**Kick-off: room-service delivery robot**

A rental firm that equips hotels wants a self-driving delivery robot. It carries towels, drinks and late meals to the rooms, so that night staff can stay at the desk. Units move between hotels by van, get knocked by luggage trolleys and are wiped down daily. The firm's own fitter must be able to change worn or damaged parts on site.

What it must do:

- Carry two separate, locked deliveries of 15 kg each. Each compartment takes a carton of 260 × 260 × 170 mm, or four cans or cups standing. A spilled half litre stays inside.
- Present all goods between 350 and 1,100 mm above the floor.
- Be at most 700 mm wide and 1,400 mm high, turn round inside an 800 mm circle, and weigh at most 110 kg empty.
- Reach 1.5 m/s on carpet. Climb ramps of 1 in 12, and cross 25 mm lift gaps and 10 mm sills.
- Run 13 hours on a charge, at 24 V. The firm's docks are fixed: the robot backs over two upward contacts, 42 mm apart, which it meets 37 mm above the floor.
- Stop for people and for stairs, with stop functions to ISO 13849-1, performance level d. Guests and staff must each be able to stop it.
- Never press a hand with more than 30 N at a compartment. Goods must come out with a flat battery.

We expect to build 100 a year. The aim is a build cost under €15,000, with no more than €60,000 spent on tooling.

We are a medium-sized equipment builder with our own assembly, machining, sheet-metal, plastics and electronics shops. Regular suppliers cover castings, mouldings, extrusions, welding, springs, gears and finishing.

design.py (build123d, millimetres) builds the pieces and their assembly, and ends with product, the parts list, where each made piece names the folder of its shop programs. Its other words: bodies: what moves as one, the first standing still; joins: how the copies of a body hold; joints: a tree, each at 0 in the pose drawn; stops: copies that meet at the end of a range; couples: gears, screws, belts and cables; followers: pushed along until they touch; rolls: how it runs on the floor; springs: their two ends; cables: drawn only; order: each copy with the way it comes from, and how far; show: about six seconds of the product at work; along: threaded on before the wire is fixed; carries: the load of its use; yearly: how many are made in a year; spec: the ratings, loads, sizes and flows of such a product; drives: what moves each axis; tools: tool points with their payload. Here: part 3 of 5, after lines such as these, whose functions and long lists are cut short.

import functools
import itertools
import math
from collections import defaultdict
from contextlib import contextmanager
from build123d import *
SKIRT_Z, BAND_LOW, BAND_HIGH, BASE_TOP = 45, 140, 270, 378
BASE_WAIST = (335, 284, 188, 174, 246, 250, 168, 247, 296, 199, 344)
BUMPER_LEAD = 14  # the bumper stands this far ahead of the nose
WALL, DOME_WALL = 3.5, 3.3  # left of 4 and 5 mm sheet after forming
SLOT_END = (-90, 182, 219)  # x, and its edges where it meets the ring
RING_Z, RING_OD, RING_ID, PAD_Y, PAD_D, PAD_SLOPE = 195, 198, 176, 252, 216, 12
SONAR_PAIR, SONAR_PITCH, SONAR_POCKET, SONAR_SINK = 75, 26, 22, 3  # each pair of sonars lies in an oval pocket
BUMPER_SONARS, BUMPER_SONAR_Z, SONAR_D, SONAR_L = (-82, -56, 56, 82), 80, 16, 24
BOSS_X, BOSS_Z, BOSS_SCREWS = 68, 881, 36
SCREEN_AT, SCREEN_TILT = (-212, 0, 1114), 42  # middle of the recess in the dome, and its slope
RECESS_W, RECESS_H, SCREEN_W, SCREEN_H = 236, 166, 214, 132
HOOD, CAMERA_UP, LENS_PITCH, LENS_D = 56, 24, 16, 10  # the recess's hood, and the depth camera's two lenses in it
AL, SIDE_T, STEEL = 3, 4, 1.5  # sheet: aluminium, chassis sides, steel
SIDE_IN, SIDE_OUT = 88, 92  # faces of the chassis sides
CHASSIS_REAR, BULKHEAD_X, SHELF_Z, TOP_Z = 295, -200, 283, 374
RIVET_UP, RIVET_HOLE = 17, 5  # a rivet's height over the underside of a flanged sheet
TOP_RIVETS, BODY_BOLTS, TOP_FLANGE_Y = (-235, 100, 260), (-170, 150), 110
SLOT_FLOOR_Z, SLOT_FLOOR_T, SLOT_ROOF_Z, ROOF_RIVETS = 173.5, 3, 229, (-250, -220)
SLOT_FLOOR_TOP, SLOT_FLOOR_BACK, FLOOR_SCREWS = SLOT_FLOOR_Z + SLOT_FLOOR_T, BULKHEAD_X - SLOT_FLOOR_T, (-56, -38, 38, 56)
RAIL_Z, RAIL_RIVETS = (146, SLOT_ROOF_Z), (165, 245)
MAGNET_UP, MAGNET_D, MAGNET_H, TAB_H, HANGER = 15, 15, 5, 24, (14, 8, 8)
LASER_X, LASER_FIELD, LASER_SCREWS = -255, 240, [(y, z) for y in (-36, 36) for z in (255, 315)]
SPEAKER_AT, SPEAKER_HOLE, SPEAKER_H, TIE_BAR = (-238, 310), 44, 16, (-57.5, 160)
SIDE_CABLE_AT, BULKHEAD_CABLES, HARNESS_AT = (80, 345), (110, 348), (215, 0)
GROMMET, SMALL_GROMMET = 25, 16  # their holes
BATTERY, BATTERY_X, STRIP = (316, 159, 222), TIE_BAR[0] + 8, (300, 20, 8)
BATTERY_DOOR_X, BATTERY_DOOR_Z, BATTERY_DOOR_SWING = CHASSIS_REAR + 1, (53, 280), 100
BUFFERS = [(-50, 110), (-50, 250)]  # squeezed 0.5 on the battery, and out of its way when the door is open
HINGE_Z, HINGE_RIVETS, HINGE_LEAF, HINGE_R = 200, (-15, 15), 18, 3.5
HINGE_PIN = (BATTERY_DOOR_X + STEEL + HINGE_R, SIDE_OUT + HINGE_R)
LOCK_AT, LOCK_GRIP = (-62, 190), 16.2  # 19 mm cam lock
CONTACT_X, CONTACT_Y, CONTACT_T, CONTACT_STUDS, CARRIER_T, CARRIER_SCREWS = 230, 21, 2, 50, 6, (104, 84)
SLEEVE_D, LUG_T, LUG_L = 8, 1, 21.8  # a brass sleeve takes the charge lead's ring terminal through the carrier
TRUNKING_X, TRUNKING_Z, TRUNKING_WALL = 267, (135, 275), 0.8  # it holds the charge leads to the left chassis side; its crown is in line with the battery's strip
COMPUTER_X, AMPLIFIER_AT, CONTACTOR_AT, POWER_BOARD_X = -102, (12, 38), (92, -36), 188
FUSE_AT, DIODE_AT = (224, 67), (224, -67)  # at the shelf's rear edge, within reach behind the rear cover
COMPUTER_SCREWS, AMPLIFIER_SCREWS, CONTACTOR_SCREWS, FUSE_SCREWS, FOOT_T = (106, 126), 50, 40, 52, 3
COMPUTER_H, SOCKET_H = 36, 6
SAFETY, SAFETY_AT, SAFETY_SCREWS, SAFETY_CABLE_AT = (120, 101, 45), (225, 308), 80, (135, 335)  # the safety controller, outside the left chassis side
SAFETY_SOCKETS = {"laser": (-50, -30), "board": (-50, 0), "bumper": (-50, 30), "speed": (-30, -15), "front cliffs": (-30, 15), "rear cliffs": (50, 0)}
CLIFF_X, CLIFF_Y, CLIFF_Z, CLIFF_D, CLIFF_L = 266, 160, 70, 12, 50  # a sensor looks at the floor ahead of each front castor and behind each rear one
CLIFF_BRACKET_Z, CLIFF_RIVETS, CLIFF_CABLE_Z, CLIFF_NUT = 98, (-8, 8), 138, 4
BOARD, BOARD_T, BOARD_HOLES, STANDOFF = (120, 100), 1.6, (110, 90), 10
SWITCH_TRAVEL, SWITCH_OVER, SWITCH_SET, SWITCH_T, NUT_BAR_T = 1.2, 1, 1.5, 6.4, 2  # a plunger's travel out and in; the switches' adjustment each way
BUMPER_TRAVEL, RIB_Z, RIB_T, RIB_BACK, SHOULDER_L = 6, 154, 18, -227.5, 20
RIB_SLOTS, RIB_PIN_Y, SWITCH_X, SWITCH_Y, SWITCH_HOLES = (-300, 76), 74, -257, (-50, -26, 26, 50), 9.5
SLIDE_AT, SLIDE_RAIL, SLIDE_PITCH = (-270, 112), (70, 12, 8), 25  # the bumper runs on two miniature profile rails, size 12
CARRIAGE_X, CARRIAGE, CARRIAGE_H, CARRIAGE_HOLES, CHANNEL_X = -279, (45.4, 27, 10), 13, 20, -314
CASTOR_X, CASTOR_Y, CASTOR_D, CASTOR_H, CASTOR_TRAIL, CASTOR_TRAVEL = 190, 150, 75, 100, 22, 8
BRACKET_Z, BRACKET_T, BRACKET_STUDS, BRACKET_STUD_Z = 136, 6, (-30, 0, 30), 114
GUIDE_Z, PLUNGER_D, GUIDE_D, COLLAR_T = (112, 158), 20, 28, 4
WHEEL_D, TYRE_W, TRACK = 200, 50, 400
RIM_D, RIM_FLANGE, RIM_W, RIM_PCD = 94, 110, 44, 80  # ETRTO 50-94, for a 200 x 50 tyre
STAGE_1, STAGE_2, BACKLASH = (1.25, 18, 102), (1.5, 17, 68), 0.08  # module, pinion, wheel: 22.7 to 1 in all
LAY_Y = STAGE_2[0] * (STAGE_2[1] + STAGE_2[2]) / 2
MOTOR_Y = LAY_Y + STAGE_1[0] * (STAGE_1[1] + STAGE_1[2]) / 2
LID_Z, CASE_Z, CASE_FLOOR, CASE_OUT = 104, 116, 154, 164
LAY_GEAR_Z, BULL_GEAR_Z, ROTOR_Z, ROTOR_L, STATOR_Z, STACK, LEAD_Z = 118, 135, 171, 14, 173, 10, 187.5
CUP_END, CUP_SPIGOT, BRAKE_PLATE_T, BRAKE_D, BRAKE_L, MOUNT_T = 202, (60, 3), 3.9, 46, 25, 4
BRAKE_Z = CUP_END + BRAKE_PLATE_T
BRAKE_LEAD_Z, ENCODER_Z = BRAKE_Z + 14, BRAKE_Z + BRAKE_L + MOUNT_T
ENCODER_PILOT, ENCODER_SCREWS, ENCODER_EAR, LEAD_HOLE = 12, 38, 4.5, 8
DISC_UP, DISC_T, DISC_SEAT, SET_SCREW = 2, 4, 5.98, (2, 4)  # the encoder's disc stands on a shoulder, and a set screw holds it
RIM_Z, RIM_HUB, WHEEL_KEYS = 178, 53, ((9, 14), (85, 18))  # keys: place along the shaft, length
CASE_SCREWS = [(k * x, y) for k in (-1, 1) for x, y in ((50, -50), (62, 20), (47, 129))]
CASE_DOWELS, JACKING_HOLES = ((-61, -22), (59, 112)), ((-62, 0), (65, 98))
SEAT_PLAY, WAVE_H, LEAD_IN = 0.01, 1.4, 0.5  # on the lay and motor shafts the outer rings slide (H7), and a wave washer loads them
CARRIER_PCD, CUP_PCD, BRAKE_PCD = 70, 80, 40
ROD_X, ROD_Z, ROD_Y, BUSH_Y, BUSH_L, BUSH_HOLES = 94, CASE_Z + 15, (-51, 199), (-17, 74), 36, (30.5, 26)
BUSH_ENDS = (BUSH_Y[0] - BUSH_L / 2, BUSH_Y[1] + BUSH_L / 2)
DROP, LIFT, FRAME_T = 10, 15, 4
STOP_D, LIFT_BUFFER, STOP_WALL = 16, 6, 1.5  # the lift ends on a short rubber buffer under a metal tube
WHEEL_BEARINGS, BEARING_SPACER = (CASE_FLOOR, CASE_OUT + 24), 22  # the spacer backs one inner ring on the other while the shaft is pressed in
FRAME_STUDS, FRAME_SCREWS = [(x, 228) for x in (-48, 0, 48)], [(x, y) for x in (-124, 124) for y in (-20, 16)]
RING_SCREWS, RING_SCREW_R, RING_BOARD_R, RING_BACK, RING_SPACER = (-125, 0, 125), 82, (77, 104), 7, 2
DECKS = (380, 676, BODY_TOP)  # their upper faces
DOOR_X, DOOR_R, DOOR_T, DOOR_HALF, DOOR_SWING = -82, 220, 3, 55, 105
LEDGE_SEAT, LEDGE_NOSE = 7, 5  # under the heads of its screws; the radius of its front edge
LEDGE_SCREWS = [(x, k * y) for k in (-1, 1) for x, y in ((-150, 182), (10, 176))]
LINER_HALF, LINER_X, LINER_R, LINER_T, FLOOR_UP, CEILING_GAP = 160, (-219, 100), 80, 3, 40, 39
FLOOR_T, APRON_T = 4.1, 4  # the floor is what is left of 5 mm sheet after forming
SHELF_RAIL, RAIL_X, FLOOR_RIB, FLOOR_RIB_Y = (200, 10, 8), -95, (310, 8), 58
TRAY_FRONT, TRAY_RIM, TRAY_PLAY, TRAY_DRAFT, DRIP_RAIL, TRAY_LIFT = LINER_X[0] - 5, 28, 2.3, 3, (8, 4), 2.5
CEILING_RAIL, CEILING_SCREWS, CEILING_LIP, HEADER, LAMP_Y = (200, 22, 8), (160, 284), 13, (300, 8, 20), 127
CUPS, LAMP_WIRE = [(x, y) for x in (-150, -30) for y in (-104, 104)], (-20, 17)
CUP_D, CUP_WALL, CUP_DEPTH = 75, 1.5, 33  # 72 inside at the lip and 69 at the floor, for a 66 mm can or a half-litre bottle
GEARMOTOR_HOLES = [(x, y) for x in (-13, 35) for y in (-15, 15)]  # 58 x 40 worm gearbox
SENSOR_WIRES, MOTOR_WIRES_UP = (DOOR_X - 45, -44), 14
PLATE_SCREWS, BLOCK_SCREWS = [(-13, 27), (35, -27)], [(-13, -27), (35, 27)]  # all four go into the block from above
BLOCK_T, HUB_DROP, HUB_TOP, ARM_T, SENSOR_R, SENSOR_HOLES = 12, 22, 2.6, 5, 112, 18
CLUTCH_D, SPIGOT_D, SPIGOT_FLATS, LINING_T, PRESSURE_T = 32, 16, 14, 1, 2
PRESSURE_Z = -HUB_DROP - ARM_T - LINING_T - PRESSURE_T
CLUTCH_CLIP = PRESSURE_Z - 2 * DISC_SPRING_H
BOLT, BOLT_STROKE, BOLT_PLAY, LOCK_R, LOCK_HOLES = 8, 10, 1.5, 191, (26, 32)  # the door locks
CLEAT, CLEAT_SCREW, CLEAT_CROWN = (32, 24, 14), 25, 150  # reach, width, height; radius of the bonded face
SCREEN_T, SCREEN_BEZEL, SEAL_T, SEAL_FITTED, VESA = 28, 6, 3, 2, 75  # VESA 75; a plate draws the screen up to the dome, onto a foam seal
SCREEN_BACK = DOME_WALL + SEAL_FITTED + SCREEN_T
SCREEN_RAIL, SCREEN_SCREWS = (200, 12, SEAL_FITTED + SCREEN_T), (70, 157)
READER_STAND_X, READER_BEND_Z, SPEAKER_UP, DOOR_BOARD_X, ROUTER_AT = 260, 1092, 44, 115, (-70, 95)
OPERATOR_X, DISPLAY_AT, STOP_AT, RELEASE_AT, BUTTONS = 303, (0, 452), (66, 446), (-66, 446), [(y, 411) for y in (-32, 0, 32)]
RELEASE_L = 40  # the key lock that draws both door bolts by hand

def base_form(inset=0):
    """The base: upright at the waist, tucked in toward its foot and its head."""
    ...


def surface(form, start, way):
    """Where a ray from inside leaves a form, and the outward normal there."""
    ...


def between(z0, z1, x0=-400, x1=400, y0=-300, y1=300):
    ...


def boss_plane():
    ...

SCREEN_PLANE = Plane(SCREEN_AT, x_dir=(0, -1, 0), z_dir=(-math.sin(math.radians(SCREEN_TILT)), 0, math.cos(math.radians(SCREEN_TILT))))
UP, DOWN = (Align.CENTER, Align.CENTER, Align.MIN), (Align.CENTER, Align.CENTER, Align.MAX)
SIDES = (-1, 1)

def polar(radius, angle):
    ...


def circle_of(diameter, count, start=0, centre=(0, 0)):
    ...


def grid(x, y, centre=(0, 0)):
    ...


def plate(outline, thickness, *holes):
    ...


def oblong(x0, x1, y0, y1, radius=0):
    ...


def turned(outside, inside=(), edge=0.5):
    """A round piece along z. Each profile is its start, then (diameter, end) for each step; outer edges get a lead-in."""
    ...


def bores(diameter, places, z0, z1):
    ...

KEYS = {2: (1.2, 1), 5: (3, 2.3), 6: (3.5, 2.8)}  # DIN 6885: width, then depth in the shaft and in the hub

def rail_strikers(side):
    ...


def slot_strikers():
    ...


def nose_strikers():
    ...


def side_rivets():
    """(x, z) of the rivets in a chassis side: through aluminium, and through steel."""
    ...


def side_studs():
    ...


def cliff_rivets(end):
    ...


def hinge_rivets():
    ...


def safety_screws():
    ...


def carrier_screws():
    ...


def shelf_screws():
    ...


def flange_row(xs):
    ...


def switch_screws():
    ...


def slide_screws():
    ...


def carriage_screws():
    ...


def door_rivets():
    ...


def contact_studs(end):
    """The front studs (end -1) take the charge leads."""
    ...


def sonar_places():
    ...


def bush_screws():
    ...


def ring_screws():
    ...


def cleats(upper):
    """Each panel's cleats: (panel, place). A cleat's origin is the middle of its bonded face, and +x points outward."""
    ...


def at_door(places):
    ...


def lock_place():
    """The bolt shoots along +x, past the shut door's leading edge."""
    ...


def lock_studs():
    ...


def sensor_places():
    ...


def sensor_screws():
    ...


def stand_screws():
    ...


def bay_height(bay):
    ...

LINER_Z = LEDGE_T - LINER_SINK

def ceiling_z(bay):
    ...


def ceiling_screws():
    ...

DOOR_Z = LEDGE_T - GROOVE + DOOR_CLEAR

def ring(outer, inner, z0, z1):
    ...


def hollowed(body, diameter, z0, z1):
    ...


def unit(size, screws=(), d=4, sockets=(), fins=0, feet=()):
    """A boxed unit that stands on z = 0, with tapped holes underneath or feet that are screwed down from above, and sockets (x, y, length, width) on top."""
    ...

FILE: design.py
def make_computer():
    """Its sockets lie low, on both sides of the heat sink."""
    with BuildPart() as computer:
        add(unit((120, 140, COMPUTER_H), sockets=[(x, y, 10, 24) for x in (-50, 50) for y in (-45, -15, 15, 45)], feet=grid(*COMPUTER_SCREWS)))
        with Locations((0, 0, COMPUTER_H)), GridLocations(0, 10, 1, 14):
            Box(70, 5, 14, align=UP)
    return computer.part


def make_amplifier():
    return unit((90, 62, 28), sockets=[(x, y, 12, 22) for x in (-36, 36) for y in (-14, 14)], fins=3, feet=grid(0, AMPLIFIER_SCREWS))


def make_contactor():
    return unit((46, 64, 38), sockets=[(x, y, 12, 12) for x, y in grid(26, 40)], feet=grid(0, CONTACTOR_SCREWS))


def make_fuse_holder():
    return unit((64, 28, 22), sockets=[(14, 0, 12, 22), (-14, -6.5, 12, 11), (-14, 6.5, 12, 11)], feet=grid(FUSE_SCREWS, 0))


def make_charge_diode():
    return unit((64, 28, 22), sockets=[(x, y, 10, 10) for x, y in grid(28, 13)], feet=grid(FUSE_SCREWS, 0))


def make_safety_controller():
    return unit(SAFETY, sockets=[(*at, 12, 24) for at in SAFETY_SOCKETS.values()], feet=grid(0, SAFETY_SCREWS))


def make_ring_terminal():
    """Its sleeve points along +x."""
    with BuildSketch() as tongue:
        Circle(4.75)
        add(oblong(0, 10, -2.5, 2.5))
    with BuildPart() as terminal:
        add(plate(tongue.sketch, LUG_T, (4.3, [(0, 0)])))
        with Locations(Plane((0, 0, 3.35), z_dir=(1, 0, 0))):
            add(turned([8.3, (6.7, LUG_L)], edge=0))
    return terminal.part


def make_terminal_cap():
    """Pushed onto an M4 nut."""
    with BuildPart() as cap:
        add(turned([0, (10.5, 7.8)]))
        with BuildSketch():
            RegularPolygon(3.4, 6, major_radius=False)
        extrude(amount=6.8, mode=Mode.SUBTRACT)
    return cap.part


def make_depth_camera():
    """Its face is z = 0; the lenses reach through the dome."""
    with BuildPart() as camera:
        extrude(oblong(-22, 22, -9, 9, 3), amount=14, dir=(0, 0, -1))
        add(bores(LENS_D, grid(LENS_PITCH, 0), 0, DOME_WALL))
    return camera.part


def make_router():
    with BuildPart() as router:
        add(unit((84, 70, 25), grid(60, 0), sockets=[(32, y, 12, 16) for y in (-18, 18)]))
        add(bores(10, [(-30, -22), (0, -22)], 25, 135))
    return router.part


def make_touchscreen():
    with BuildPart() as screen:
        add(unit((SCREEN_W + 2 * SCREEN_BEZEL, SCREEN_H + 2 * SCREEN_BEZEL, SCREEN_T), grid(VESA, VESA)))
    return screen.part


def make_battery():
    length, width, height = BATTERY
    with BuildPart() as battery:
        Box(*BATTERY, align=(Align.MIN, Align.CENTER, Align.MIN))
        fillet(battery.edges().filter_by(Axis.X), 5)
        with Locations((length, 0, 90)):
            Box(30, 110, 26, mode=Mode.SUBTRACT)  # hand grip
        with Locations((length, -10, 170), (length, 30, 170)):
            Box(20, 26, 20)  # power and data sockets
    return battery.part


def make_laser():
    """Hangs upside down, so that its window lies in the slot; the origin is on its axis, on the floor."""
    back = BULKHEAD_X - LASER_X
    with BuildPart() as laser:
        with BuildSketch(Plane.XY.offset(232)) as body:
            add(oblong(-51, back, -51, 51))
            fillet(body.vertices().group_by(Axis.X)[0], 40)
        extrude(amount=100)
        with Locations((0, 0, 180)):
            Cone(38, 47, 52, align=UP)
        with Locations((10, 0, 332)):
            Box(14, 30, 1, align=UP)  # socket
        with Locations(*[Plane((back, y, z), z_dir=(1, 0, 0)) for y, z in LASER_SCREWS]):
            Hole(2.5, 10)
    return laser.part


def make_speaker():
    return hollowed(turned([-SPEAKER_H, (25, -9), (39, -3), (50, 0)]), SPEAKER_HOLE, -1, 0)


def make_switch_plunger():
    """Drawn pressed, with overtravel to spare: the bumper holds it in, and lets it go when it is struck."""
    with BuildPart() as plunger:
        with Locations((4.5, 2, -3.5)):
            Box(4, 3, 3)
    return plunger.part

def make_microswitch():
    with BuildPart() as switch:
        Box(10, 20, SWITCH_T, align=DOWN)
        with Locations((2.5 - SWITCH_OVER, 2, -3.5)):
            Box(5, 3.1, 3.1, align=(Align.MIN, Align.CENTER, Align.CENTER), mode=Mode.SUBTRACT)
        with Locations(*[(-7, y, -SWITCH_T / 2) for y in (-8, 0, 8)]):
            Box(4, 0.5, 2.8)
        add(bores(2.4, grid(0, SWITCH_HOLES, (-2.5, 0)), -SWITCH_T, 0), mode=Mode.SUBTRACT)
    return switch.part


def make_door_sensor():
    return plate(oblong(-14, 14, -7, 7, 2), 7, (3.3, grid(SENSOR_HOLES, 0)))


def make_door_lock():
    """Hangs under z = 0 by its flange."""
    with BuildPart() as lock:
        add(Pos(0, 0, -2) * plate(oblong(-19, 19, -21, 21, 2), 2, (4.5, grid(*LOCK_HOLES))))
        Box(38, 20, 18, align=DOWN)
        with Locations((5, 0, -9)):
            Box(30, BOLT + 0.2, BOLT + 0.2, mode=Mode.SUBTRACT)
    return lock.part


def make_door_bolt():
    """Drawn shot, as its spring leaves it without current."""
    tip = DOOR_R + 3 - LOCK_R
    with BuildPart() as bolt:
        with Locations((tip, 0, -9)):
            Box(tip - BOLT_STROKE + 10, BOLT, BOLT, align=(Align.MAX, Align.CENTER, Align.CENTER))
    return bolt.part


def make_trunking():
    """Half-round, with its self-adhesive back on y = 0."""
    with BuildPart() as trunking:
        with BuildSketch() as section:
            Circle(STRIP[2])
            split(bisect_by=Plane.ZX)
            offset(section.sketch, -TRUNKING_WALL, mode=Mode.SUBTRACT)
        extrude(amount=TRUNKING_Z[1] - TRUNKING_Z[0])
    return trunking.part


def make_cable_tie(bundle):
    with BuildPart() as tie:
        add(ring(bundle + 2.4, bundle, 0, 3.6))
        with Locations((bundle / 2 + 0.5, 0, 0)):
            Box(4.6, 6.4, 6.2, align=(Align.MIN, Align.CENTER, Align.MIN))
    return tie.part


def make_gearmotor():
    """58 x 40 worm gearmotor, its shaft pointing down and its motor toward +x."""
    with BuildPart() as motor:
        add(plate(oblong(-18, 40, -20, 20, 3), 33))
        add(bores(13, [(0, 0)], -1, 0))
        with Locations(Plane((40, 0, 16.5), z_dir=(1, 0, 0))):
            Cylinder(15.75, 52, align=UP)
        with Locations((95, -11, 16.5), (95, 11, 16.5)):
            Box(8, 0.5, 4)
        add(bores(4, GEARMOTOR_HOLES, 0, 6) + bores(8.06, [(0, 0)], -1, 28), mode=Mode.SUBTRACT)
    return motor.part


def make_gearmotor_shaft():
    with BuildPart() as shaft:
        add(turned([-15, (8, 27.9)]))
        add(between(-15, -3, 3, 5, -5, 5), mode=Mode.SUBTRACT)
    return shaft.part


def make_slot_nut():
    """z = 0 is the profile's face."""
    with BuildPart() as nut:
        with BuildSketch(Plane.YZ):
            Polygon((-5.2, -1.8), (-5.2, -3.3), (-2.7, -5.8), (2.7, -5.8), (5.2, -3.3), (5.2, -1.8), (2.9, -1.8), (2.9, -0.5), (-2.9, -0.5), (-2.9, -1.8), align=None)
        extrude(amount=5, both=True)
        add(bores(5, [(0, 0)], -6, 0), mode=Mode.SUBTRACT)
    return nut.part


def make_cup():
    with BuildPart() as cup:
        with BuildSketch(Plane.XZ):
            r, t, low = CUP_D / 2, CUP_WALL, -CUP_DEPTH
            Polygon((0, low), (r - t, low), (r, -5), (r, 0), (r + 7, 0), (r + 7, 1.2), (r - t, 1.2), (r - t, -5), (r - 2 * t, low + t), (0, low + t), align=None)
        revolve(axis=Axis.Z)
    return cup.part


def make_grommet(t, hole=GROMMET, bore=GROMMET - 6, lip=1.5):
    return turned([-t - 2, (hole + 2 * lip, -t), (hole, 0), (hole + 2 * lip, 2)], [-t - 2, (bore, 2)])


def make_hinge_leaf(moving):
    """Butt hinge round the corner of chassis and door; the origin is its pin, which runs along z."""
    r, knuckles = HINGE_R, [(-12, 12)] if moving else [(-25, -12.3), (12.3, 25)]
    with BuildPart() as leaf:
        add(between(-25, 25, -HINGE_LEAF - 7, -r - 0.2, -r, STEEL - r))
        for z0, z1 in knuckles:
            add([between(z0, z1, -r - 1, 0, -r, STEEL - r), *bores(2 * r, [(0, 0)], z0, z1)])
        add(bores(4.1 if moving else 4, [(0, 0)], -25, 25), mode=Mode.SUBTRACT if moving else Mode.ADD)
        with Locations(*[Plane((-HINGE_LEAF, 0, z), z_dir=(0, 1, 0)) for z in HINGE_RIVETS]):
            Cylinder(RIVET_HOLE / 2, 12, mode=Mode.SUBTRACT)
    return leaf.part


def make_lock_barrel():
    with BuildPart() as barrel:
        add(turned([-16, (19, 0), (23, 2.5)], [-16, (13.1, 2.5)], 0.4))
        add([between(-16, 0, y0=8), between(-16, 0, y1=-8)], mode=Mode.SUBTRACT)
    return barrel.part


def make_lock_plug():
    with BuildPart() as plug:
        add(turned([-LOCK_GRIP, (13, 2.5)]))
        add(plate(oblong(-35, 8, -8, 8, 4), 2).moved(Pos(0, 0, -LOCK_GRIP - 2)))
        add(between(-12, 3, -3.8, 3.8, -1, 1), mode=Mode.SUBTRACT)
    return plug.part


def make_release_barrel():
    """The sheaths of the two release cables bear on its end."""
    return turned([-RELEASE_L, (17, -16), (19, 0), (23, 2.5)], [-RELEASE_L, (9, 4 - RELEASE_L), (13.1, 2.5)], 0.4)


def make_release_core():
    """Its key turns it free, and pulls it out with the wires of both bolts."""
    with BuildPart() as core:
        add(turned([4 - RELEASE_L, (13, 2.5)]))
        add(between(-12, 3, -3.8, 3.8, -1, 1), mode=Mode.SUBTRACT)
    return core.part


def make_cliff_sensor():
    """Its lens is at z = 0, and looks down."""
    return hollowed(turned([0, (CLIFF_D, CLIFF_L - 8), (10.5, CLIFF_L)]), 9, 0, 0.5)


def make_lamp():
    return plate(oblong(-100, 100, -6, 6, 2), 6)


def make_card_reader():
    return plate(oblong(-24, 24, -30, 30, 3), 7)


def make_rubber_buffer():
    return turned([-30, (30, 0), (8, 20)])


def make_display():
    with BuildPart() as display:
        Box(84, 58, 10, align=DOWN)
        Box(76, 50, 3, align=UP)
    return display.part


def with_tags(body, z, places):
    """Solder tags under a switch."""
    with BuildPart() as switch:
        add(body)
        with Locations(*[(x, y, z) for x, y in places]):
            Box(0.5, 2.8, 5, align=DOWN)
    return switch.part


def make_stop_button():
    return with_tags(turned([-28, (15, -9.5), (16, 0), (20, 5), (12, 13)], edge=0.4), -28, grid(8, 6))


def make_stop_head():
    with BuildPart() as head:
        add(turned([13, (30, 27)], edge=0))
        fillet(head.edges().sort_by(Axis.Z)[-1], 6)
    return head.part


def make_push_button():
    return with_tags(turned([-18, (11, -12), (12, 0), (14, 1.5), (9, 1.8)], edge=0.3), -18, grid(5, 0))


def make_stud(d, length):
    return turned([0, (d, length)], edge=0)


# ---------------------------------------------------------------- layout: places, bodies, joins and order
PLACES, BODIES, JOINS, ORDER = defaultdict(list), {"chassis": []}, [], []
X, Y, Z = Vector(1, 0, 0), Vector(0, 1, 0), Vector(0, 0, 1)
HANDS = {"left": -1, "right": 1}


def listed(vector):
    return [round(v, 4) + 0.0 for v in vector]


def facing(point, way):
    return Plane(point, z_dir=way).location


def level(points, z, way=Z):
    return [facing((x, y, z), way) for x, y in points]


def join(how, copies, *others):
    JOINS.extend([copy, other, how] for copy in copies for other in others)


class Bench:
    """Pieces that go together in one frame."""

    def __init__(self, frame, body, steps):
        self.frame, self.body, self.steps = frame, body, steps

    def point(self, *xyz):
        return listed((self.frame * Pos(*xyz)).position)

    def way(self, vector, place=Location()):
        at = self.frame * place
        return listed((at * Pos(vector)).position - at.position)

    def put(self, piece, *places, way=None, travel=40, body=None, too=False, **joins):
        """Each copy comes from way, or from its own +z. too: in the same step as the piece before."""
        copies, steps = [], {}
        for place in places or [Location()]:
            PLACES[piece].append(self.frame * place)
            copies.append(f"{piece}-{len(PLACES[piece])}")
            steps.setdefault(tuple(self.way(way) if way else self.way(Z, place)), []).append(copies[-1])
        BODIES.setdefault(body or self.body, []).extend(copies)
        if too:
            self.steps[-1]["put"] += copies
        else:
            self.steps += [{"put": names, "from": list(side), "travel": travel} for side, names in steps.items()]
        for how, other in joins.items():
            join(how, copies, other)
        return copies if len(copies) > 1 else copies[0]

    def bearing(self, number, z, way, seat, turns, y=0, travel=40):
        self.put(f"Bearing {number} outer", Pos(0, y, z), way=way, travel=travel, press=seat)
        return self.put(f"Bearing {number} inner", Pos(0, y, z), body=turns, too=True)

    def shaft_bearing(self, number, place, way, shaft, turns, stands):
        """Pressed onto its shaft by the inner ring; the outer ring slides into its seat later."""
        self.put(f"Bearing {number} inner", place, way=way, travel=60, body=turns, press=shaft)
        self.put(f"Bearing {number} outer", place, body=stands, too=True)

    def grommet(self, sheet, place, t=AL):
        self.put(f"Grommet {t}", place, travel=15, snap=sheet)

    @contextmanager
    def group(self, name, way, travel=0, frame=Location(), body=None):
        """What is built aside and then put on as one; without travel, way is a path."""
        aside = Bench(self.frame * frame, body or self.body, [])
        yield aside
        ORDER.append({"group": name, "steps": aside.steps})
        self.steps.append({"put": ["@" + name], **({"from": self.way(way), "travel": travel} if travel else {"path": [list(move) for move in way]})})


JOINTS, STOPS, COUPLES, FOLLOWERS, SPRINGS, DRIVES, WHEELS = [], [], [], [], [], [], []


def joint(bench, name, kind, on, at, axis, **words):
    JOINTS.append({"name": name, "type": kind, "on": on, "moves": name, "at": bench.point(*at), "axis": bench.way(axis), **words})


def spring(bench, copy, first, start, second, end):
    SPRINGS.append({"copy": copy, "from": [first, bench.point(*start)], "to": [second, bench.point(*end)]})


def wall(points, k, y=SIDE_OUT, way=1):
    """Places on a chassis side, given by x and z."""
    return [facing((x, k * y, z), Y * k * way) for x, z in points]


def fit_side(bench, hand, k):
    with bench.group(f"{hand} chassis side", Y * k, 60) as aside:
        side = aside.put(f"Chassis side {hand}", Plane((0, SIDE_OUT if k > 0 else -SIDE_IN, 0), X, -Y).location)
        aside.put("Stud M6x20", *wall(side_studs(), k, SIDE_IN), way=Y * -k, press=side)
        aside.put("Clinch nut M5", *wall([(x, y + WHEEL_D / 2) for x, y in FRAME_SCREWS], k, SIDE_IN, -1), press=side)
        aside.grommet(side, *wall([SIDE_CABLE_AT], k), SIDE_T)
        aside.grommet(side, *wall([(-CLIFF_X, CLIFF_CABLE_Z)], k), "4 small")
        if k < 0:
            aside.put("Clinch nut M4", *wall(safety_screws(), k, SIDE_IN, -1), press=side)
            aside.grommet(side, *wall([SAFETY_CABLE_AT], k), SIDE_T)
        aside.put("Speaker", *wall([SPEAKER_AT], k, SIDE_IN), way=Y * -k, glue=side)
        aside.put("Battery strip", Plane((BATTERY_X + BATTERY[0] / 2, k * SIDE_IN, 200), X, Y * -k).location, glue=side)
    return side


def fit_shelf(bench):
    with bench.group("controller", X, 480, Pos(0, 0, SHELF_Z)) as aside:
        shelf = aside.put("Controller shelf")
        posts = grid(*BOARD_HOLES, (POWER_BOARD_X, 0))
        aside.put("Standoff M3x10", *level(posts, 0), way=-Z, press=shelf)
        aside.put("Clinch nut M4", *level(shelf_screws(), 0, -Z), press=shelf)
        aside.put("Navigation computer", Pos(COMPUTER_X, 0, AL))
        aside.put("Wheel amplifier", *[Pos(AMPLIFIER_AT[0], k * AMPLIFIER_AT[1], AL) for k in SIDES])
        aside.put("Contactor", Pos(*CONTACTOR_AT, AL))
        aside.put("Fuse holder", Pos(*FUSE_AT, AL))
        aside.put("Charge diode", Pos(*DIODE_AT, AL))
        aside.put("Button screw M4x8", *level(shelf_screws(), AL + FOOT_T), travel=60)
        aside.put("Power board", Pos(POWER_BOARD_X, 0, STANDOFF))
        aside.put("Cap screw M3x8", *level(posts, STANDOFF + BOARD_T))


SAFETY_PLACE = Plane((SAFETY_AT[0], -SIDE_OUT, SAFETY_AT[1]), X, -Y).location


def fit_chassis(bench):
    pan = bench.put("Floor pan", Pos(0, 0, SKIRT_Z))
    bench.put("Clinch nut M5", *level(carrier_screws(), SKIRT_Z + AL), press=pan)
    bench.put("Battery strip", *[Pos(BATTERY_X + BATTERY[0] / 2, k * 60, SKIRT_Z + AL) for k in SIDES], glue=pan)
    with bench.group("charge contacts", -Z, 30, Pos(CONTACT_X, 0, SKIRT_Z - CARRIER_T)) as aside:
        aside.put("Contact carrier")
        for k in SIDES:
            with aside.group(f"contact {k + 2}", -Z, 30, Pos(0, k * CONTACT_Y, -CONTACT_T)) as contact:
                strip = contact.put("Charge contact")
                contact.put("Stud M4x16", *level(grid(CONTACT_STUDS, 0), 0), way=-Z, press=strip)
        aside.put("Contact sleeve", *level(contact_studs(-1), 0))
        aside.put("Ring terminal", *[Pos(*stud, CARRIER_T) for stud in contact_studs(-1)])
        for end, lug in zip(SIDES, (LUG_T, 0)):
            for stud in contact_studs(end):
                nut = aside.put("Lock nut M4", Pos(*stud, CARRIER_T + lug))
                aside.put("Terminal cap", Pos(*stud, CARRIER_T + LUG_T + 0.5), press=nut)
    bench.put("Button screw M5x12", *level(carrier_screws(), SKIRT_Z - CARRIER_T, -Z))
    sides = {k: fit_side(bench, hand, k) for hand, k in HANDS.items()}
    with bench.group("bulkhead", Z, 340, Plane((BULKHEAD_X, 0, 0), -Z, X).location) as aside:
        bulkhead = aside.put("Bulkhead")
        aside.put("Clinch nut M5", *level([(RIVET_UP - SLOT_FLOOR_TOP, y) for y in FLOOR_SCREWS], AL), press=bulkhead)
        for z in BULKHEAD_CABLES:
            aside.grommet(bulkhead, Pos(-z, 0, AL))
    bench.put("Tie bar", facing((TIE_BAR[0], 0, TIE_BAR[1]), Y), way=X, travel=380)
    with bench.group("slot floor", -X, 140) as aside:
        aside.put("Slot floor", Pos(0, 0, SLOT_FLOOR_Z))
        for k in SIDES:
            aside.put("Bumper rail", Plane((SLIDE_AT[0], k * SLIDE_AT[1], SLOT_FLOOR_Z), X, -Z).location)
            aside.put("Bumper carriage", Plane((CARRIAGE_X, k * SLIDE_AT[1], SLOT_FLOOR_Z), X, -Z).location, body="bumper", too=True)
        aside.put("Button screw M4x10", *level(slide_screws(), SLOT_FLOOR_TOP))
    bench.put("Button screw M5x12", *[facing((SLOT_FLOOR_BACK, y, SLOT_FLOOR_TOP - RIVET_UP), -X) for y in FLOOR_SCREWS])
    bench.put("Nut bar", Pos(0, 0, SLOT_FLOOR_TOP), travel=10)
    bench.put("Slot roof", Pos(0, 0, SLOT_ROOF_Z), way=-X, travel=180)
    bench.put("Safety laser", Pos(LASER_X, 0, 0), travel=220)
    bench.put("Cap screw M5x12", *[facing((BULKHEAD_X + AL, y, z), X) for y, z in LASER_SCREWS])
    fit_shelf(bench)
    aluminium, rails, roof = side_rivets()
    for hand, k in HANDS.items():
        bench.put("Rivet 4.8x12", *wall(aluminium, k))
        bench.put("Button screw M6x16", *wall([TIE_BAR], k))
        for x in SIDES:
            fit_castor(bench, x, k)
            fit_cliff(bench, x, k)
        sheets = [bench.put(f"Cover rail {hand}", Pos(0, 0, RAIL_Z[0]), way=Z, travel=30), bench.put(f"Cover rail {hand}", Pos(0, 0, RAIL_Z[1]), way=Y * k, travel=60)]
        bench.put("Rivet 4.8x10", *wall(rails + roof, k, SIDE_OUT + STEEL))
        for sheet, z in zip(sheets, RAIL_Z):
            bench.grommet(sheet, Pos(CLIFF_X, k * CLIFF_Y, z + STEEL), STEEL)
        fit_drive(bench, hand, k)
        bench.put("Cable tie", *wall([SIDE_CABLE_AT], k, SIDE_IN - 2, -1), travel=10)
    bench.put("Lead trunking", Pos(TRUNKING_X, -SIDE_IN, TRUNKING_Z[0]), way=Y, travel=30, glue=sides[-1])
    bench.put("Safety controller", SAFETY_PLACE)
    bench.put("Button screw M4x10", *wall(safety_screws(), -1, SIDE_OUT + FOOT_T))
    bench.put("Top plate", Pos(0, 0, TOP_Z))
    bench.put("Rivet 4.8x12", *level(flange_row(TOP_RIVETS), TOP_Z + AL))
    return sides


def fit_castor(bench, end, k):
    name = f"{'front' if end < 0 else 'rear'} {'left' if k < 0 else 'right'} castor"
    lift, swivel, wheel = name + " spring", name + " swivel", name + " wheel"
    at, axle = Pos(end * CASTOR_X, k * CASTOR_Y), (-CASTOR_TRAIL, 0, CASTOR_D / 2)
    bench.put("Castor bracket", at * Pos(0, 0, BRACKET_Z) * Rot(0, 0, 90 - 90 * k), way=Y * k, travel=30)
    studs = [(end * CASTOR_X + x, BRACKET_STUD_Z) for x in BRACKET_STUDS]
    bench.put("Washer M6", *wall(studs, k, SIDE_OUT + BRACKET_T), travel=20)
    bench.put("Lock nut M6", *wall(studs, k, SIDE_OUT + BRACKET_T + 1.6), travel=20)
    with bench.group(name, -Z, 70, at, lift) as aside:
        plunger = aside.put("Castor plunger", Pos(0, 0, CASTOR_H))
        coil = aside.put("Castor spring", Pos(0, 0, CASTOR_H + COLLAR_T), travel=70, body="chassis")
        guide = aside.put("Castor guide", Pos(0, 0, BRACKET_Z), travel=60, body="chassis")
        clip = aside.put("Circlip 20", Pos(0, 0, GUIDE_Z[1]), travel=10, snap=plunger)
        aside.put("Castor head", Pos(0, 0, CASTOR_H), way=-Z)
        aside.put("Castor fork", Pos(0, 0, CASTOR_H) * Rot(0, 0, 180), body=swivel, too=True)
        WHEELS.append([wheel, aside.put("Castor wheel", facing(axle, Y), body=wheel, too=True)])
    bench.put("Circlip 28", at * Pos(0, 0, BRACKET_Z + BRACKET_T + 0.1), travel=25, snap=guide)
    joint(aside, lift, "slide", "chassis", (0, 0, BRACKET_Z), Z, range=[0, CASTOR_TRAVEL])
    joint(aside, swivel, "hinge", lift, (0, 0, CASTOR_H - 6), Z)
    joint(aside, wheel, "hinge", swivel, axle, -Y)
    STOPS.extend([{"joint": lift, "at": 0, "between": [clip, guide]}, {"joint": lift, "at": CASTOR_TRAVEL, "between": [plunger, guide]}])
    spring(aside, coil, lift, (0, 0, CASTOR_H + COLLAR_T), "chassis", (0, 0, BRACKET_Z - 3))


def fit_cliff(bench, end, k):
    at = Pos(end * CLIFF_X, k * CLIFF_Y)
    bench.put("Cliff bracket", at * Pos(0, 0, CLIFF_BRACKET_Z) * Rot(0, 0, 90 - 90 * k), way=Y * k, travel=30)
    bench.put("Rivet 4.8x10", *wall(cliff_rivets(end), k, SIDE_OUT + STEEL))
    with bench.group(f"cliff sensor {end + 2}{k + 2}", -Z, 40, at) as aside:
        aside.put("Cliff sensor", Pos(0, 0, CLIFF_Z))
        aside.put("Cliff sensor nut", Pos(0, 0, CLIFF_BRACKET_Z - CLIFF_NUT), way=-Z)
    bench.put("Cliff sensor nut", at * Pos(0, 0, CLIFF_BRACKET_Z + STEEL), travel=25)


def module_frame(k):
    return Plane((0, 0, WHEEL_D / 2), X * -k, Y * k).location


def key_at(shaft, width, z):
    return Plane((shaft / 2 - KEYS[width][0], 0, z), Z, X).location


def fit_gearbox(box, hand):
    wheel, lay, motor = (f"{hand} {name}" for name in ("wheel", "lay shaft", "motor"))
    on_wheel, on_lay, on_motor = Rot(0, 0, 90), Pos(0, LAY_Y) * Rot(0, 0, 90), Pos(0, MOTOR_Y) * Rot(0, 0, 90 + 180 / STAGE_1[1])
    case = box.put("Gear case", Pos(0, 0, CASE_Z))
    box.put("Dowel 4x16", *level(CASE_DOWELS, CASE_Z - 8), way=-Z, press=case)
    with box.group(f"{hand} wheel bearing", Z, 60) as aside:
        carrier = aside.put("Wheel carrier", Pos(0, 0, CASE_OUT))
        rings = [aside.bearing(6004, WHEEL_BEARINGS[0], -Z, carrier, wheel)]
        aside.put("Bearing spacer", Pos(0, 0, WHEEL_BEARINGS[1] - BEARING_SPACER), travel=50, body=wheel)
        rings.append(aside.bearing(6004, WHEEL_BEARINGS[1], Z, carrier, wheel))
        aside.put("Shaft seal", Pos(0, 0, CASE_OUT + 37), press=carrier)
        axle = aside.put("Wheel shaft", Pos(0, 0, BULL_GEAR_Z) * on_wheel, travel=100, body=wheel)
        join("press", rings, axle)
        for z, length in WHEEL_KEYS:
            aside.put(f"Key 6x{length}", on_wheel * key_at(20, 6, BULL_GEAR_Z + z), travel=10, body=wheel, press=axle)
    box.put("Cap screw M5x16", *level(circle_of(CARRIER_PCD, 4, 45), CASE_OUT + 6), travel=60)
    bull = box.put("Wheel gear", Pos(0, 0, BULL_GEAR_Z) * on_wheel, way=-Z, travel=60, body=wheel)
    box.put("Circlip 20", Pos(0, 0, BULL_GEAR_Z - 1.2), way=-Z, body=wheel, snap=axle)
    with box.group(lay, -Z, 60, on_lay, lay) as aside:
        pinion = aside.put("Lay shaft", Pos(0, 0, CASE_Z))
        aside.put("Key 5x12", key_at(17, 5, CASE_Z + 7.5), travel=10, press=pinion)
        lay_gear = aside.put("Lay gear", Pos(0, 0, LAY_GEAR_Z), way=-Z, press=pinion)
        aside.shaft_bearing(6001, Pos(0, 0, CASE_Z - 8), -Z, pinion, lay, box.body)
        aside.shaft_bearing(6900, Pos(0, 0, CASE_FLOOR), Z, pinion, lay, box.body)
    with box.group(f"{hand} motor unit", Z, 70) as housed:
        cup = housed.put("Motor cup", Pos(0, MOTOR_Y, CASE_OUT))
        stator = housed.put("Motor stator", Pos(0, MOTOR_Y, STATOR_Z), way=-Z, glue=cup)
        with housed.group(f"{hand} rotor", -Z, 90, on_motor, motor) as aside:
            shaft = aside.put("Motor shaft", Pos(0, 0, CASE_Z))
            rotor = aside.put("Motor rotor", Pos(0, 0, ROTOR_Z), travel=90, glue=shaft)
            aside.shaft_bearing(6000, Pos(0, 0, CUP_END - 10), Z, shaft, motor, box.body)
    box.put("Cap screw M4x12", *level(circle_of(CUP_PCD, 4, 45, (0, MOTOR_Y)), CASE_OUT + 5), travel=60)
    box.shaft_bearing(6000, Pos(0, MOTOR_Y, CASE_Z - 8), -Z, shaft, motor, box.body)  # the shaft is backed at its free end
    with box.group(f"{hand} gear lid", -Z, 40) as aside:
        aside.put("Gear lid", Pos(0, 0, LID_Z))
        for number, y in ((6001, LAY_Y), (6000, MOTOR_Y)):
            aside.put(f"Wave washer {number}", Pos(0, y, CASE_Z - 8 - WAVE_H))
        bushes = aside.put("Linear bush", *[Pos(k * ROD_X, y, CASE_Z) for k in SIDES for y in BUSH_Y])
        aside.put("Cap screw M5x20", *level(bush_screws(), LID_Z, -Z))
    box.put("Cap screw M5x20", *level(CASE_SCREWS, LID_Z, -Z))
    box.put("Brake plate", Pos(0, MOTOR_Y, CUP_END), travel=60)
    box.put("Key 2x10", on_motor * key_at(7, 2, CASE_Z + 95), travel=10, body=motor, press=shaft)
    box.put("Brake body", Pos(0, MOTOR_Y, BRAKE_Z), travel=60)
    box.put("Brake disc", Pos(0, 0, BRAKE_Z) * on_motor, body=motor, too=True)
    with box.group(f"{hand} encoder mount", Z, 60, Pos(0, MOTOR_Y)) as aside:
        mount = aside.put("Encoder mount", Pos(0, 0, BRAKE_Z + BRAKE_L))
        aside.grommet(mount, facing((0, CUP_SPIGOT[0] / 2 + 2, BRAKE_LEAD_Z), Y), 2)
    box.put("Cap screw M3x40", *level(circle_of(BRAKE_PCD, 3, -90, (0, MOTOR_Y)), ENCODER_Z), travel=60)
    box.put("Encoder case", Pos(0, MOTOR_Y, ENCODER_Z))
    box.put("Encoder disc", Pos(0, MOTOR_Y, ENCODER_Z + DISC_UP), body=motor, too=True)
    box.put("Set screw M2x4", facing((0, MOTOR_Y + DISC_SEAT / 2 + SET_SCREW[1], ENCODER_Z + DISC_UP + DISC_T / 2), Y), travel=15, body=motor)
    box.put("Cap screw M3x8", *level(grid(ENCODER_SCREWS, 0, (0, MOTOR_Y)), ENCODER_Z + ENCODER_EAR))
    with box.group(wheel, Z, 70, on_wheel, wheel) as aside:
        rim = aside.put("Wheel rim", Pos(0, 0, RIM_Z))
        WHEELS.append([wheel, aside.put("Tyre", Pos(0, 0, TRACK / 2), travel=70, press=rim)])
        aside.put("Rim ring", Pos(0, 0, RIM_Z + RIM_W))
        aside.put("Button screw M4x10", *level(circle_of(RIM_PCD, 6), RIM_Z + RIM_W + AL))
    box.put("Wheel washer", Pos(0, 0, RIM_Z + RIM_HUB), body=wheel)
    box.put("Locking screw M6x16", Pos(0, 0, RIM_Z + RIM_HUB + 1.5), body=wheel)
    for name, y in ((wheel, 0), (lay, LAY_Y), (motor, MOTOR_Y)):
        joint(box, name, "hinge", box.body, (0, y, CASE_OUT), Z * -HANDS[hand])
    COUPLES.extend([{"follows": lay, "drive": wheel, "ratio": -STAGE_2[2] / STAGE_2[1], "between": [pinion, bull]},
                    {"follows": motor, "drive": lay, "ratio": -STAGE_1[2] / STAGE_1[1], "between": [shaft, lay_gear]}])
    # 0.5 N m, and 1.36 N m at the amplifier's 30 A, through 22.7 to 1 at 95 %
    DRIVES.append({"joint": wheel, "by": [stator, rotor], "rated": 10.7, "peak": 29, "speed": 1032, "brake": True})
    return bushes


def fit_drive(bench, hand, k):
    lift = f"{hand} suspension"
    rod = lambda y, way=Y: [facing((s * ROD_X, y, ROD_Z), way) for s in SIDES]
    with bench.group(f"{hand} drive module", Y * k, 170, module_frame(k)) as module:
        module.put("Drive frame", Pos(0, 0, SIDE_OUT))
        with module.group(f"{hand} gearbox", Z, 70, body=lift) as box:
            bushes = fit_gearbox(box, hand)
            rods = box.put("Guide rod", *rod(ROD_Y[0]), travel=120, body="chassis")
            lower = box.put("Drop stop", *rod(ROD_Y[0]), way=-Y, body="chassis")
            upper = box.put("Lift stop", *rod(BUSH_ENDS[1] + LIFT), travel=170, body="chassis")
            box.put("Stop tube", *rod(BUSH_ENDS[1] + LIFT + LIFT_BUFFER), travel=170, body="chassis")
            coils = box.put("Drive spring", *rod(BUSH_ENDS[1]), travel=180, body="chassis")
        module.put("Locking screw M6x16", *rod(ROD_Y[0] - FRAME_T, -Y), *rod(ROD_Y[1] + FRAME_T))
    for s, *on_rod, coil in zip(SIDES, rods, lower, upper, coils):
        join("press", on_rod[1:], on_rod[0])
        spring(module, coil, lift, (s * ROD_X, BUSH_ENDS[1], ROD_Z), "chassis", (s * ROD_X, ROD_Y[1], ROD_Z))
    joint(module, lift, "slide", "chassis", (0, 0, ROD_Z), Y, range=[-DROP, LIFT])
    STOPS.extend([{"joint": lift, "at": -DROP, "between": [bushes[0], lower[0]]}, {"joint": lift, "at": LIFT, "between": [bushes[1], upper[0]]}])
    face, fixing = SIDE_OUT + FRAME_T, Bench(module.frame, "chassis", bench.steps)
    fixing.put("Washer M6", *level(FRAME_STUDS, face))
    fixing.put("Lock nut M6", *level(FRAME_STUDS, face + 1.6))
    fixing.put("Washer M5", *level(FRAME_SCREWS, face))
    fixing.put("Cap screw M5x12", *level(FRAME_SCREWS, face + 1))


def fit_battery(bench, sides):
    bench.put("Battery", Pos(BATTERY_X, 0, SKIRT_Z + AL + STRIP[2]), way=X, travel=380)
    pin, outside = Pos(*HINGE_PIN, HINGE_Z), STEEL
    with bench.group("battery door", [(0, 9.3, 0), (60, 0, 0)], body="battery door") as aside:
        door = Bench(Plane((BATTERY_DOOR_X, 0, 0), Y, X).location, aside.body, aside.steps)
        door.put("Battery door")
        aside.put("Hinge door leaf", pin * Rot(0, 0, 90) * Rot(180, 0, 0), way=X)
        aside.put("Hinge chassis leaf", pin, body="chassis", too=True)
        door.put("Rivet 4.8x8", *level(door_rivets(), 2 * STEEL))
        door.put("Rubber buffer", *level(BUFFERS, 0), way=-Z)
        door.put("Lock nut M8", *level(BUFFERS, outside))
        barrel = door.put("Lock barrel", Pos(*LOCK_AT, outside))
        door.put("Lock nut M19", Pos(*LOCK_AT, -3), way=-Z)
        plug = door.put("Lock plug", Pos(*LOCK_AT, outside), way=-Z, body="battery lock")
    bench.put("Rivet 4.8x10", *wall(hinge_rivets(), 1, SIDE_OUT + STEEL))
    joint(bench, "battery door", "hinge", "chassis", (*HINGE_PIN, HINGE_Z), Z, range=[0, BATTERY_DOOR_SWING], after={"battery lock": 90}, holds_by=[plug, sides[-1]])
    joint(door, "battery lock", "hinge", "battery door", (*LOCK_AT, 0), -Z, range=[0, 90], holds_by=[plug, barrel])


def fit_bumper(bench):
    pins = [(RIB_BACK, k * RIB_PIN_Y, RIB_Z + RIB_T / 2) for k in SIDES]
    with bench.group("bumper", -X, 160, body="bumper") as aside:
        rib = aside.put("Bumper rib", Pos(-BUMPER_LEAD, 0, RIB_Z))
        aside.put("Dowel 4x40", *[Pos(-12, 0) * facing(p, X) for p in pins], travel=50, glue=rib)
        coils = aside.put("Bumper spring", *[facing(p, X) for p in pins], travel=50)
        skin = aside.put("Bumper", Pos(-BUMPER_LEAD, 0), way=-X, travel=160, glue=rib)
        aside.put("Sonar", *[Pos(-BUMPER_LEAD, 0) * facing(p, -X) for p in bumper_sonars()], glue=skin)
    slots = grid(0, 2 * RIB_SLOTS[1], (RIB_SLOTS[0], 0))
    bench.put("Cap screw M3x10", *level(carriage_screws(), RIB_Z, -Z), travel=120, body="bumper")
    screws = bench.put("Shoulder screw", *level(slots, SLOT_FLOOR_Z - SHOULDER_L, -Z))
    bench.put("Lock nut M5", *level(slots, SLOT_FLOOR_TOP), travel=15)
    for n, y in enumerate(SWITCH_Y):
        name, at = f"bumper switch {n + 1}", Pos(SWITCH_X, y, SLOT_FLOOR_Z)
        bench.put("Bumper switch", at, way=-Z)
        FOLLOWERS.append({"joint": name, "between": [bench.put("Bumper switch plunger", at, body=name, too=True), rib], "toward": 1})
        joint(bench, name, "slide", "chassis", (SWITCH_X + 5, y + 2, SLOT_FLOOR_Z - 3.5), X, range=[0, SWITCH_TRAVEL])
    bench.put("Cap screw M2x12", *level(switch_screws(), SLOT_FLOOR_Z - SWITCH_T, -Z))
    joint(bench, "bumper", "slide", "chassis", (CARRIAGE_X, 0, SLOT_FLOOR_Z - SLIDE_RAIL[2]), X, range=[0, BUMPER_TRAVEL])
    STOPS.extend({"joint": "bumper", "at": at, "between": [rib, other]} for at, other in ((0, screws[0]), (BUMPER_TRAVEL, "Slot floor-1")))
    for coil, (x, y, z) in zip(coils, pins):
        spring(bench, coil, "bumper", (x, y, z), "chassis", (SLOT_FLOOR_BACK, y, z))


def bumper_sonars():
    return [surface(base_form(), (0, y, BUMPER_SONAR_Z), (-1, 0, 0))[0] for y in BUMPER_SONARS]


def fit_magnets(aside, cover, tabs):
    """tabs: (sheet, strikers, height). Each magnet is bonded to the cover and holds on its tab; on the upper tabs lie the cover's hangers."""
    for sheet, strikers, z in tabs:
        for (x, y), heading in strikers:
            way = Vector(*polar(1, heading))
            aside.put("Magnet", facing((x, y, z), way), way=-way, travel=15, glue=cover, **({"magnet": sheet} if sheet else {}))
            if z > SLOT_ROOF_Z:
                middle = Vector(x, y, SLOT_ROOF_Z + TAB_H) + way * (MAGNET_H - HANGER[1] / 2)
                aside.put("Hanger", Pos(middle) * Rot(0, 0, heading + 90), way=-way, travel=15, glue=cover)


def ring_frame(k):
    """The ring's gap is turned up a little, to meet the laser slot."""
    rise = math.degrees(math.asin((sum(SLOT_END[1:]) / 2 - RING_Z) / (RING_OD / 2)))
    return Plane((0, k * (PAD_Y - WALL), RING_Z), X, Y * k).location * Rot(0, 0, k * rise)


def fit_covers(bench):
    low, high = (z + MAGNET_UP for z in RAIL_Z)
    rails = {k: [(f"Cover rail {hand}-{n + 1}", z) for n, z in enumerate((low, high))] for hand, k in HANDS.items()}
    on_rails = lambda k, which: [(rail, [rail_strikers(k)[which]], z) for rail, z in rails[k]]
    with bench.group("nose cover", -X, 160) as aside:
        fit_magnets(aside, aside.put("Nose cover"), [("Slot roof-1", nose_strikers(), high)])
    with bench.group("rear cover", X, 170) as aside:
        cover = aside.put("Rear cover")
        bar = aside.put("Sonar bar", way=-X, glue=cover)
        aside.put("Sonar", *[Pos(-SONAR_SINK, 0) * facing(p, X) for p in sonar_places()], glue=bar)
        fit_magnets(aside, cover, on_rails(-1, 1) + on_rails(1, 1))
    with bench.group("battery cover", X, 60, body="battery cover") as aside:
        fit_magnets(aside, aside.put("Battery cover"), [(None, *tab[1:]) for k in SIDES for tab in on_rails(k, 2)])
    joint(bench, "battery cover", "slide", "chassis", (BASE_WAIST[-1], 0, RING_Z), X, range=[0, 260], loose=True)
    for (hand, k), tab in zip(HANDS.items(), slot_strikers()):
        with bench.group(f"{hand} side cover", Y * k, 60) as aside:
            cover = aside.put(f"Side cover {hand}")
            fit_magnets(aside, cover, [("Slot floor-1", [tab], SLOT_FLOOR_TOP - MAGNET_UP), ("Slot roof-1", [tab], high), *on_rails(k, 0)])
            with aside.group(f"{hand} light ring", Y * -k, 30, ring_frame(k)) as light:
                ring = light.put("Light ring", glue=cover)
                light.put("Ring disc", glue=ring)
                light.put("Slot end", Pos(0, 0, -RING_BACK - 3), way=-Z, glue=ring)
                light.put("Spacer", *level(ring_screws(), -RING_BACK - RING_SPACER), way=-Z)
                light.put("Ring board", Pos(0, 0, -RING_BACK - RING_SPACER - BOARD_T), way=-Z)
                light.put("Cap screw M3x10", *level(ring_screws(), -RING_BACK - RING_SPACER - BOARD_T, -Z))

def fit_bay(bench, bay, name):
    deck = Bench(Pos(0, 0, DECKS[bay]), bench.body, bench.steps)
    ledge = deck.put(f"{name} ledge", travel=60)
    deck.put("Button screw M4x12", *level(LEDGE_SCREWS, LEDGE_SEAT))
    with deck.group(f"{name.lower()} bay", Z, 60) as aside:
        liner, top, inside = aside.put(f"{name} liner", Pos(0, 0, LINER_Z), glue=ledge), ceiling_z(bay), LINER_HALF - LINER_T
        on_walls = lambda z: [Pos(RAIL_X, k * (inside - SHELF_RAIL[1] / 2), z) for k in SIDES]
        rails = aside.put("Shelf rail", *on_walls(FLOOR_UP - SHELF_RAIL[2] / 2), way=-Z, glue=liner)
        aside.put("Drip rail", Pos(0, 0, FLOOR_UP + FLOOR_T + TRAY_RIM + TRAY_LIFT), travel=260, glue=liner)
        aside.put("Shelf rail", *on_walls((FLOOR_UP + top) / 2), travel=160, glue=liner)
        for k in SIDES:
            with aside.group(f"{name.lower()} ceiling rail {k + 2}", Z, 20, Pos(RAIL_X, k * inside, top + LINER_T) * Rot(0, 0, 90 - 90 * k)) as hung:
                rail = hung.put("Ceiling rail", glue=liner)
                hung.put("Insert M4", *level(grid(CEILING_SCREWS[0], 0, (0, CEILING_SCREWS[1] / 2 - inside)), CEILING_RAIL[2]), travel=15, press=rail)
        with aside.group(f"{name.lower()} ceiling", -X, 330) as lid:
            ceiling = lid.put("Bay ceiling", Pos(0, 0, top))
            lid.put("Bay lamp", Pos(RAIL_X, LAMP_Y, top - 6), way=-Z, glue=ceiling)
        aside.put("Button screw M4x10", *level(ceiling_screws(), top, -Z))
        with aside.group(f"{name.lower()} floor", -X, 330) as tray:
            floor = tray.put("Bay floor", Pos(0, 0, FLOOR_UP))
            tray.put("Floor apron", Pos(LINER_X[0] + APRON_T / 2, 0, LINER_Z) * Rot(0, 0, 90), way=-Z, glue=floor)
            tray.put("Floor rib", *[Pos(LINER_X[0] + APRON_T + FLOOR_RIB[0] / 2, k * FLOOR_RIB_Y, LINER_Z) for k in SIDES], way=-Z, glue=floor)
            tray.put("Cup", *level(CUPS, FLOOR_UP + FLOOR_T), glue=floor)
        join("rests", [floor], *rails)


def fit_door(aside, bay, name, deck):
    """On the deck above a bay, whose underside is z = 0."""
    swing, slip, lock, axis = f"{name.lower()} door", f"{name.lower()} door clutch", f"{name.lower()} lock", Pos(DOOR_X, 0)
    aside.put("Stud M4x16", *level(lock_studs(), AL, -Z), way=Z, press=deck)
    aside.grommet(deck, Pos(*HARNESS_AT, AL))
    aside.put("Harness tie", Pos(*HARNESS_AT, AL + 2), travel=10)
    aside.grommet(deck, Pos(*SENSOR_WIRES, AL))
    with aside.group(f"{swing} bearing", -Z, 30, axis) as pivot:
        block = pivot.put("Door block", Pos(0, 0, -BLOCK_T))
        inner = pivot.bearing(6902, 2 - BLOCK_T, Z, block, swing)
        hub = pivot.put("Door hub", way=-Z, body=swing, press=inner)
        pivot.put("Circlip 15", Pos(0, 0, -3), body=swing, snap=hub)
    aside.put("Button screw M4x10", *level(at_door(BLOCK_SCREWS), AL))
    with aside.group(f"{swing} motor", Z, 30, axis * Pos(0, 0, AL)) as drive:
        drive.put("Motor plate")
        motor = drive.put("Door gearmotor", Pos(0, 0, AL))
        shaft = drive.put("Door gearmotor shaft", Pos(0, 0, AL), body=swing, too=True)
        drive.put("Button screw M4x8", *level(GEARMOTOR_HOLES, 0, -Z))
    aside.put("Button screw M4x12", *level(at_door(PLATE_SCREWS), 2 * AL))
    solenoid = aside.put("Door lock", lock_place(), way=-Z)
    bolt = aside.put("Door bolt", lock_place(), body=lock, too=True)
    aside.put("Lock nut M4", *level(lock_studs(), -2, -Z))
    aside.put("Door sensor", *[at * Pos(0, 0, -7) for at in sensor_places()], way=-Z)
    aside.put("Cap screw M3x12", *level(sensor_screws(), -7, -Z))
    clutch = Bench(aside.frame * axis, swing, aside.steps)
    lining = clutch.put("Clutch lining", Pos(0, 0, -HUB_DROP), way=-Z, glue=hub)
    aside.put("Bay header", Pos(LINER_X[0] + HEADER[1] / 2, 0, -HEADER[2]) * Rot(0, 0, 90), way=-Z, glue=deck)
    with aside.group(swing, -Z, 40, axis, slip) as leaf:
        foot = Pos(0, 0, DOOR_Z - bay_height(bay))
        door = leaf.put(f"{name} door", foot)
        leaf.put(f"{name} pane", foot, way=X, glue=door)
        arm = leaf.put("Door arm", Pos(0, 0, -HUB_DROP - ARM_T), glue=door)
        leaf.put("Door magnet", Pos(-SENSOR_R, 0, -HUB_DROP) * Rot(0, 0, 90), glue=arm)
    with clutch.group(f"{slip} plate", -Z, 20) as pressed:
        pressed.put("Clutch lining", Pos(0, 0, PRESSURE_Z + PRESSURE_T), glue=pressed.put("Pressure plate", Pos(0, 0, PRESSURE_Z)))
    for z, way in ((PRESSURE_Z, -Z), (CLUTCH_CLIP, Z)):
        clutch.put("Disc spring", facing((0, 0, z), way), way=-Z, travel=20)
    clutch.put("Circlip 16", Pos(0, 0, CLUTCH_CLIP - 1), way=-Z, travel=20, snap=hub)
    joint(aside, swing, "hinge", "chassis", (DOOR_X, 0, -7), Z, range=[0, DOOR_SWING], after={lock: BOLT_STROKE})
    joint(clutch, slip, "hinge", swing, (0, 0, -HUB_DROP - ARM_T / 2), Z, range=[0, DOOR_SWING], after={lock: BOLT_STROKE}, holds_by=[lining, arm])
    joint(Bench(aside.frame * lock_place(), lock, []), lock, "slide", "chassis", (0, 0, -9), -X, range=[0, BOLT_STROKE])
    DRIVES.extend([{"joint": swing, "by": [motor, shaft], "rated": 3.5, "peak": 6.7, "speed": 48}, {"joint": lock, "by": [solenoid, bolt], "rated": 2, "peak": 8, "speed": 100}])


READER_STAND = Plane((READER_STAND_X, 0, DECKS[2]), -Z, X).location
READER_HEAD = READER_STAND * Pos(DECKS[2] - READER_BEND_Z, 0, -AL) * Rot(0, -SCREEN_TILT, 0) * Pos(-52, 0, 2 * AL)


def fit_top_deck(bench):
    with bench.group("top deck", Z, 340) as whole:
        aside = Bench(Pos(0, 0, DECKS[2] - AL), whole.body, whole.steps)
        deck, posts = aside.put("Top deck"), grid(*BOARD_HOLES, (DOOR_BOARD_X, 0))
        aside.put("Standoff M3x10", *level(posts, 0), way=-Z, press=deck)
        aside.put("Clinch nut M4", *level(stand_screws(), 0, -Z), press=deck)
        aside.put("Door board", Pos(DOOR_BOARD_X, 0, STANDOFF))
        aside.put("Cap screw M3x8", *level(posts, STANDOFF + BOARD_T))
        aside.put("Radio router", Pos(*ROUTER_AT, AL))
        aside.put("Button screw M4x10", *level(grid(60, 0, ROUTER_AT), 0, -Z))
        with whole.group("card reader", Z, 40) as reader:
            stand = reader.put("Reader stand", READER_STAND)
            reader.put("Speaker", READER_STAND * Pos(-SPEAKER_UP, 0), way=-X, glue=stand)
            reader.put("Card reader", READER_HEAD, glue=stand)
        aside.put("Button screw M4x8", *level(stand_screws(), 2 * AL), travel=12)
        fit_door(aside, 1, "Upper", deck)


def fit_screen(bench, dome):
    """From inside the dome; z = 0 is the screen's back."""
    inside = Bench(SCREEN_PLANE.offset(-SCREEN_BACK).location, bench.body, bench.steps)
    for k in SIDES:
        with inside.group(f"screen rail {k + 2}", -Z, 20, Pos(0, k * SCREEN_SCREWS[1] / 2)) as aside:
            rail = aside.put("Screen rail", glue=dome)
            aside.put("Insert M4", *level(grid(SCREEN_SCREWS[0], 0), 0, -Z), travel=15, press=rail)
    with inside.group("touchscreen", -Z, 50) as aside:
        screen = aside.put("Touchscreen")
        aside.put("Screen seal", Pos(0, 0, SCREEN_T), glue=screen)
        aside.put("Screen plate", Pos(0, 0, -AL), way=-Z)
        aside.put("Button screw M4x10", *level(grid(VESA, VESA), -AL, -Z))
    inside.put("Button screw M4x10", *level(grid(*SCREEN_SCREWS), -AL, -Z))


def boss_frame(k):
    point, normal = (Vector(v.X, -k * v.Y, v.Z) for v in (boss_plane().origin, boss_plane().z_dir))
    return Plane(point, Z.cross(normal), normal).location


OPERATOR = Plane((OPERATOR_X, 0, 0), Y, X).location


def fit_stop(bench, place, wall):
    bench.put("Stop button", place, travel=60)
    bench.put("Stop button head", place, too=True)
    bench.put("Stop button nut", place * Pos(0, 0, -wall) * Rot(180, 0, 0))


def fit_panel(bench, piece, which, way):
    with bench.group(f"{which} panel", way, 80) as aside:
        panel = aside.put(piece)
        for upper, name in enumerate(("Lower", "Upper")):
            out = Z * (2 * upper - 1)
            for at in [at for owner, at in cleats(upper) if owner == which]:
                cleat = aside.put(f"{name} {'side' if which in HANDS else 'rear'} cleat", at, way=-way, glue=panel)
                aside.put("Insert M4", at * facing(Vector(-CLEAT_SCREW, 0) + out * CLEAT[2] / 2, out), travel=15, press=cleat)
        if which in HANDS:
            at = boss_frame(HANDS[which])
            aside.put("Boss", at)
            aside.put("Washer M6", *[at * p for p in level(grid(BOSS_SCREWS, 0), -WALL - 0.1, -Z)])
            aside.put("Button screw M6x16", *[at * p for p in level(grid(BOSS_SCREWS, 0), -WALL - 1.7, -Z)])
        else:
            with aside.group("operator panel", -X, 50, OPERATOR) as tray:
                housing = tray.put("Operator housing", OPERATOR.inverse(), glue=panel)
                tray.put("Display", Pos(DISPLAY_AT), way=-Z, glue=housing)
                fit_stop(tray, Pos(*STOP_AT, 3), 3)
                tray.put("Release barrel", Pos(*RELEASE_AT, 3), travel=60)
                tray.put("Release core", Pos(*RELEASE_AT, 3), too=True)
                tray.put("Release nut", Pos(*RELEASE_AT, -3), way=-Z)
                tray.put("Push button", *level(BUTTONS, 3))
                tray.put("Push button nut", *level(BUTTONS, -3), way=-Z)
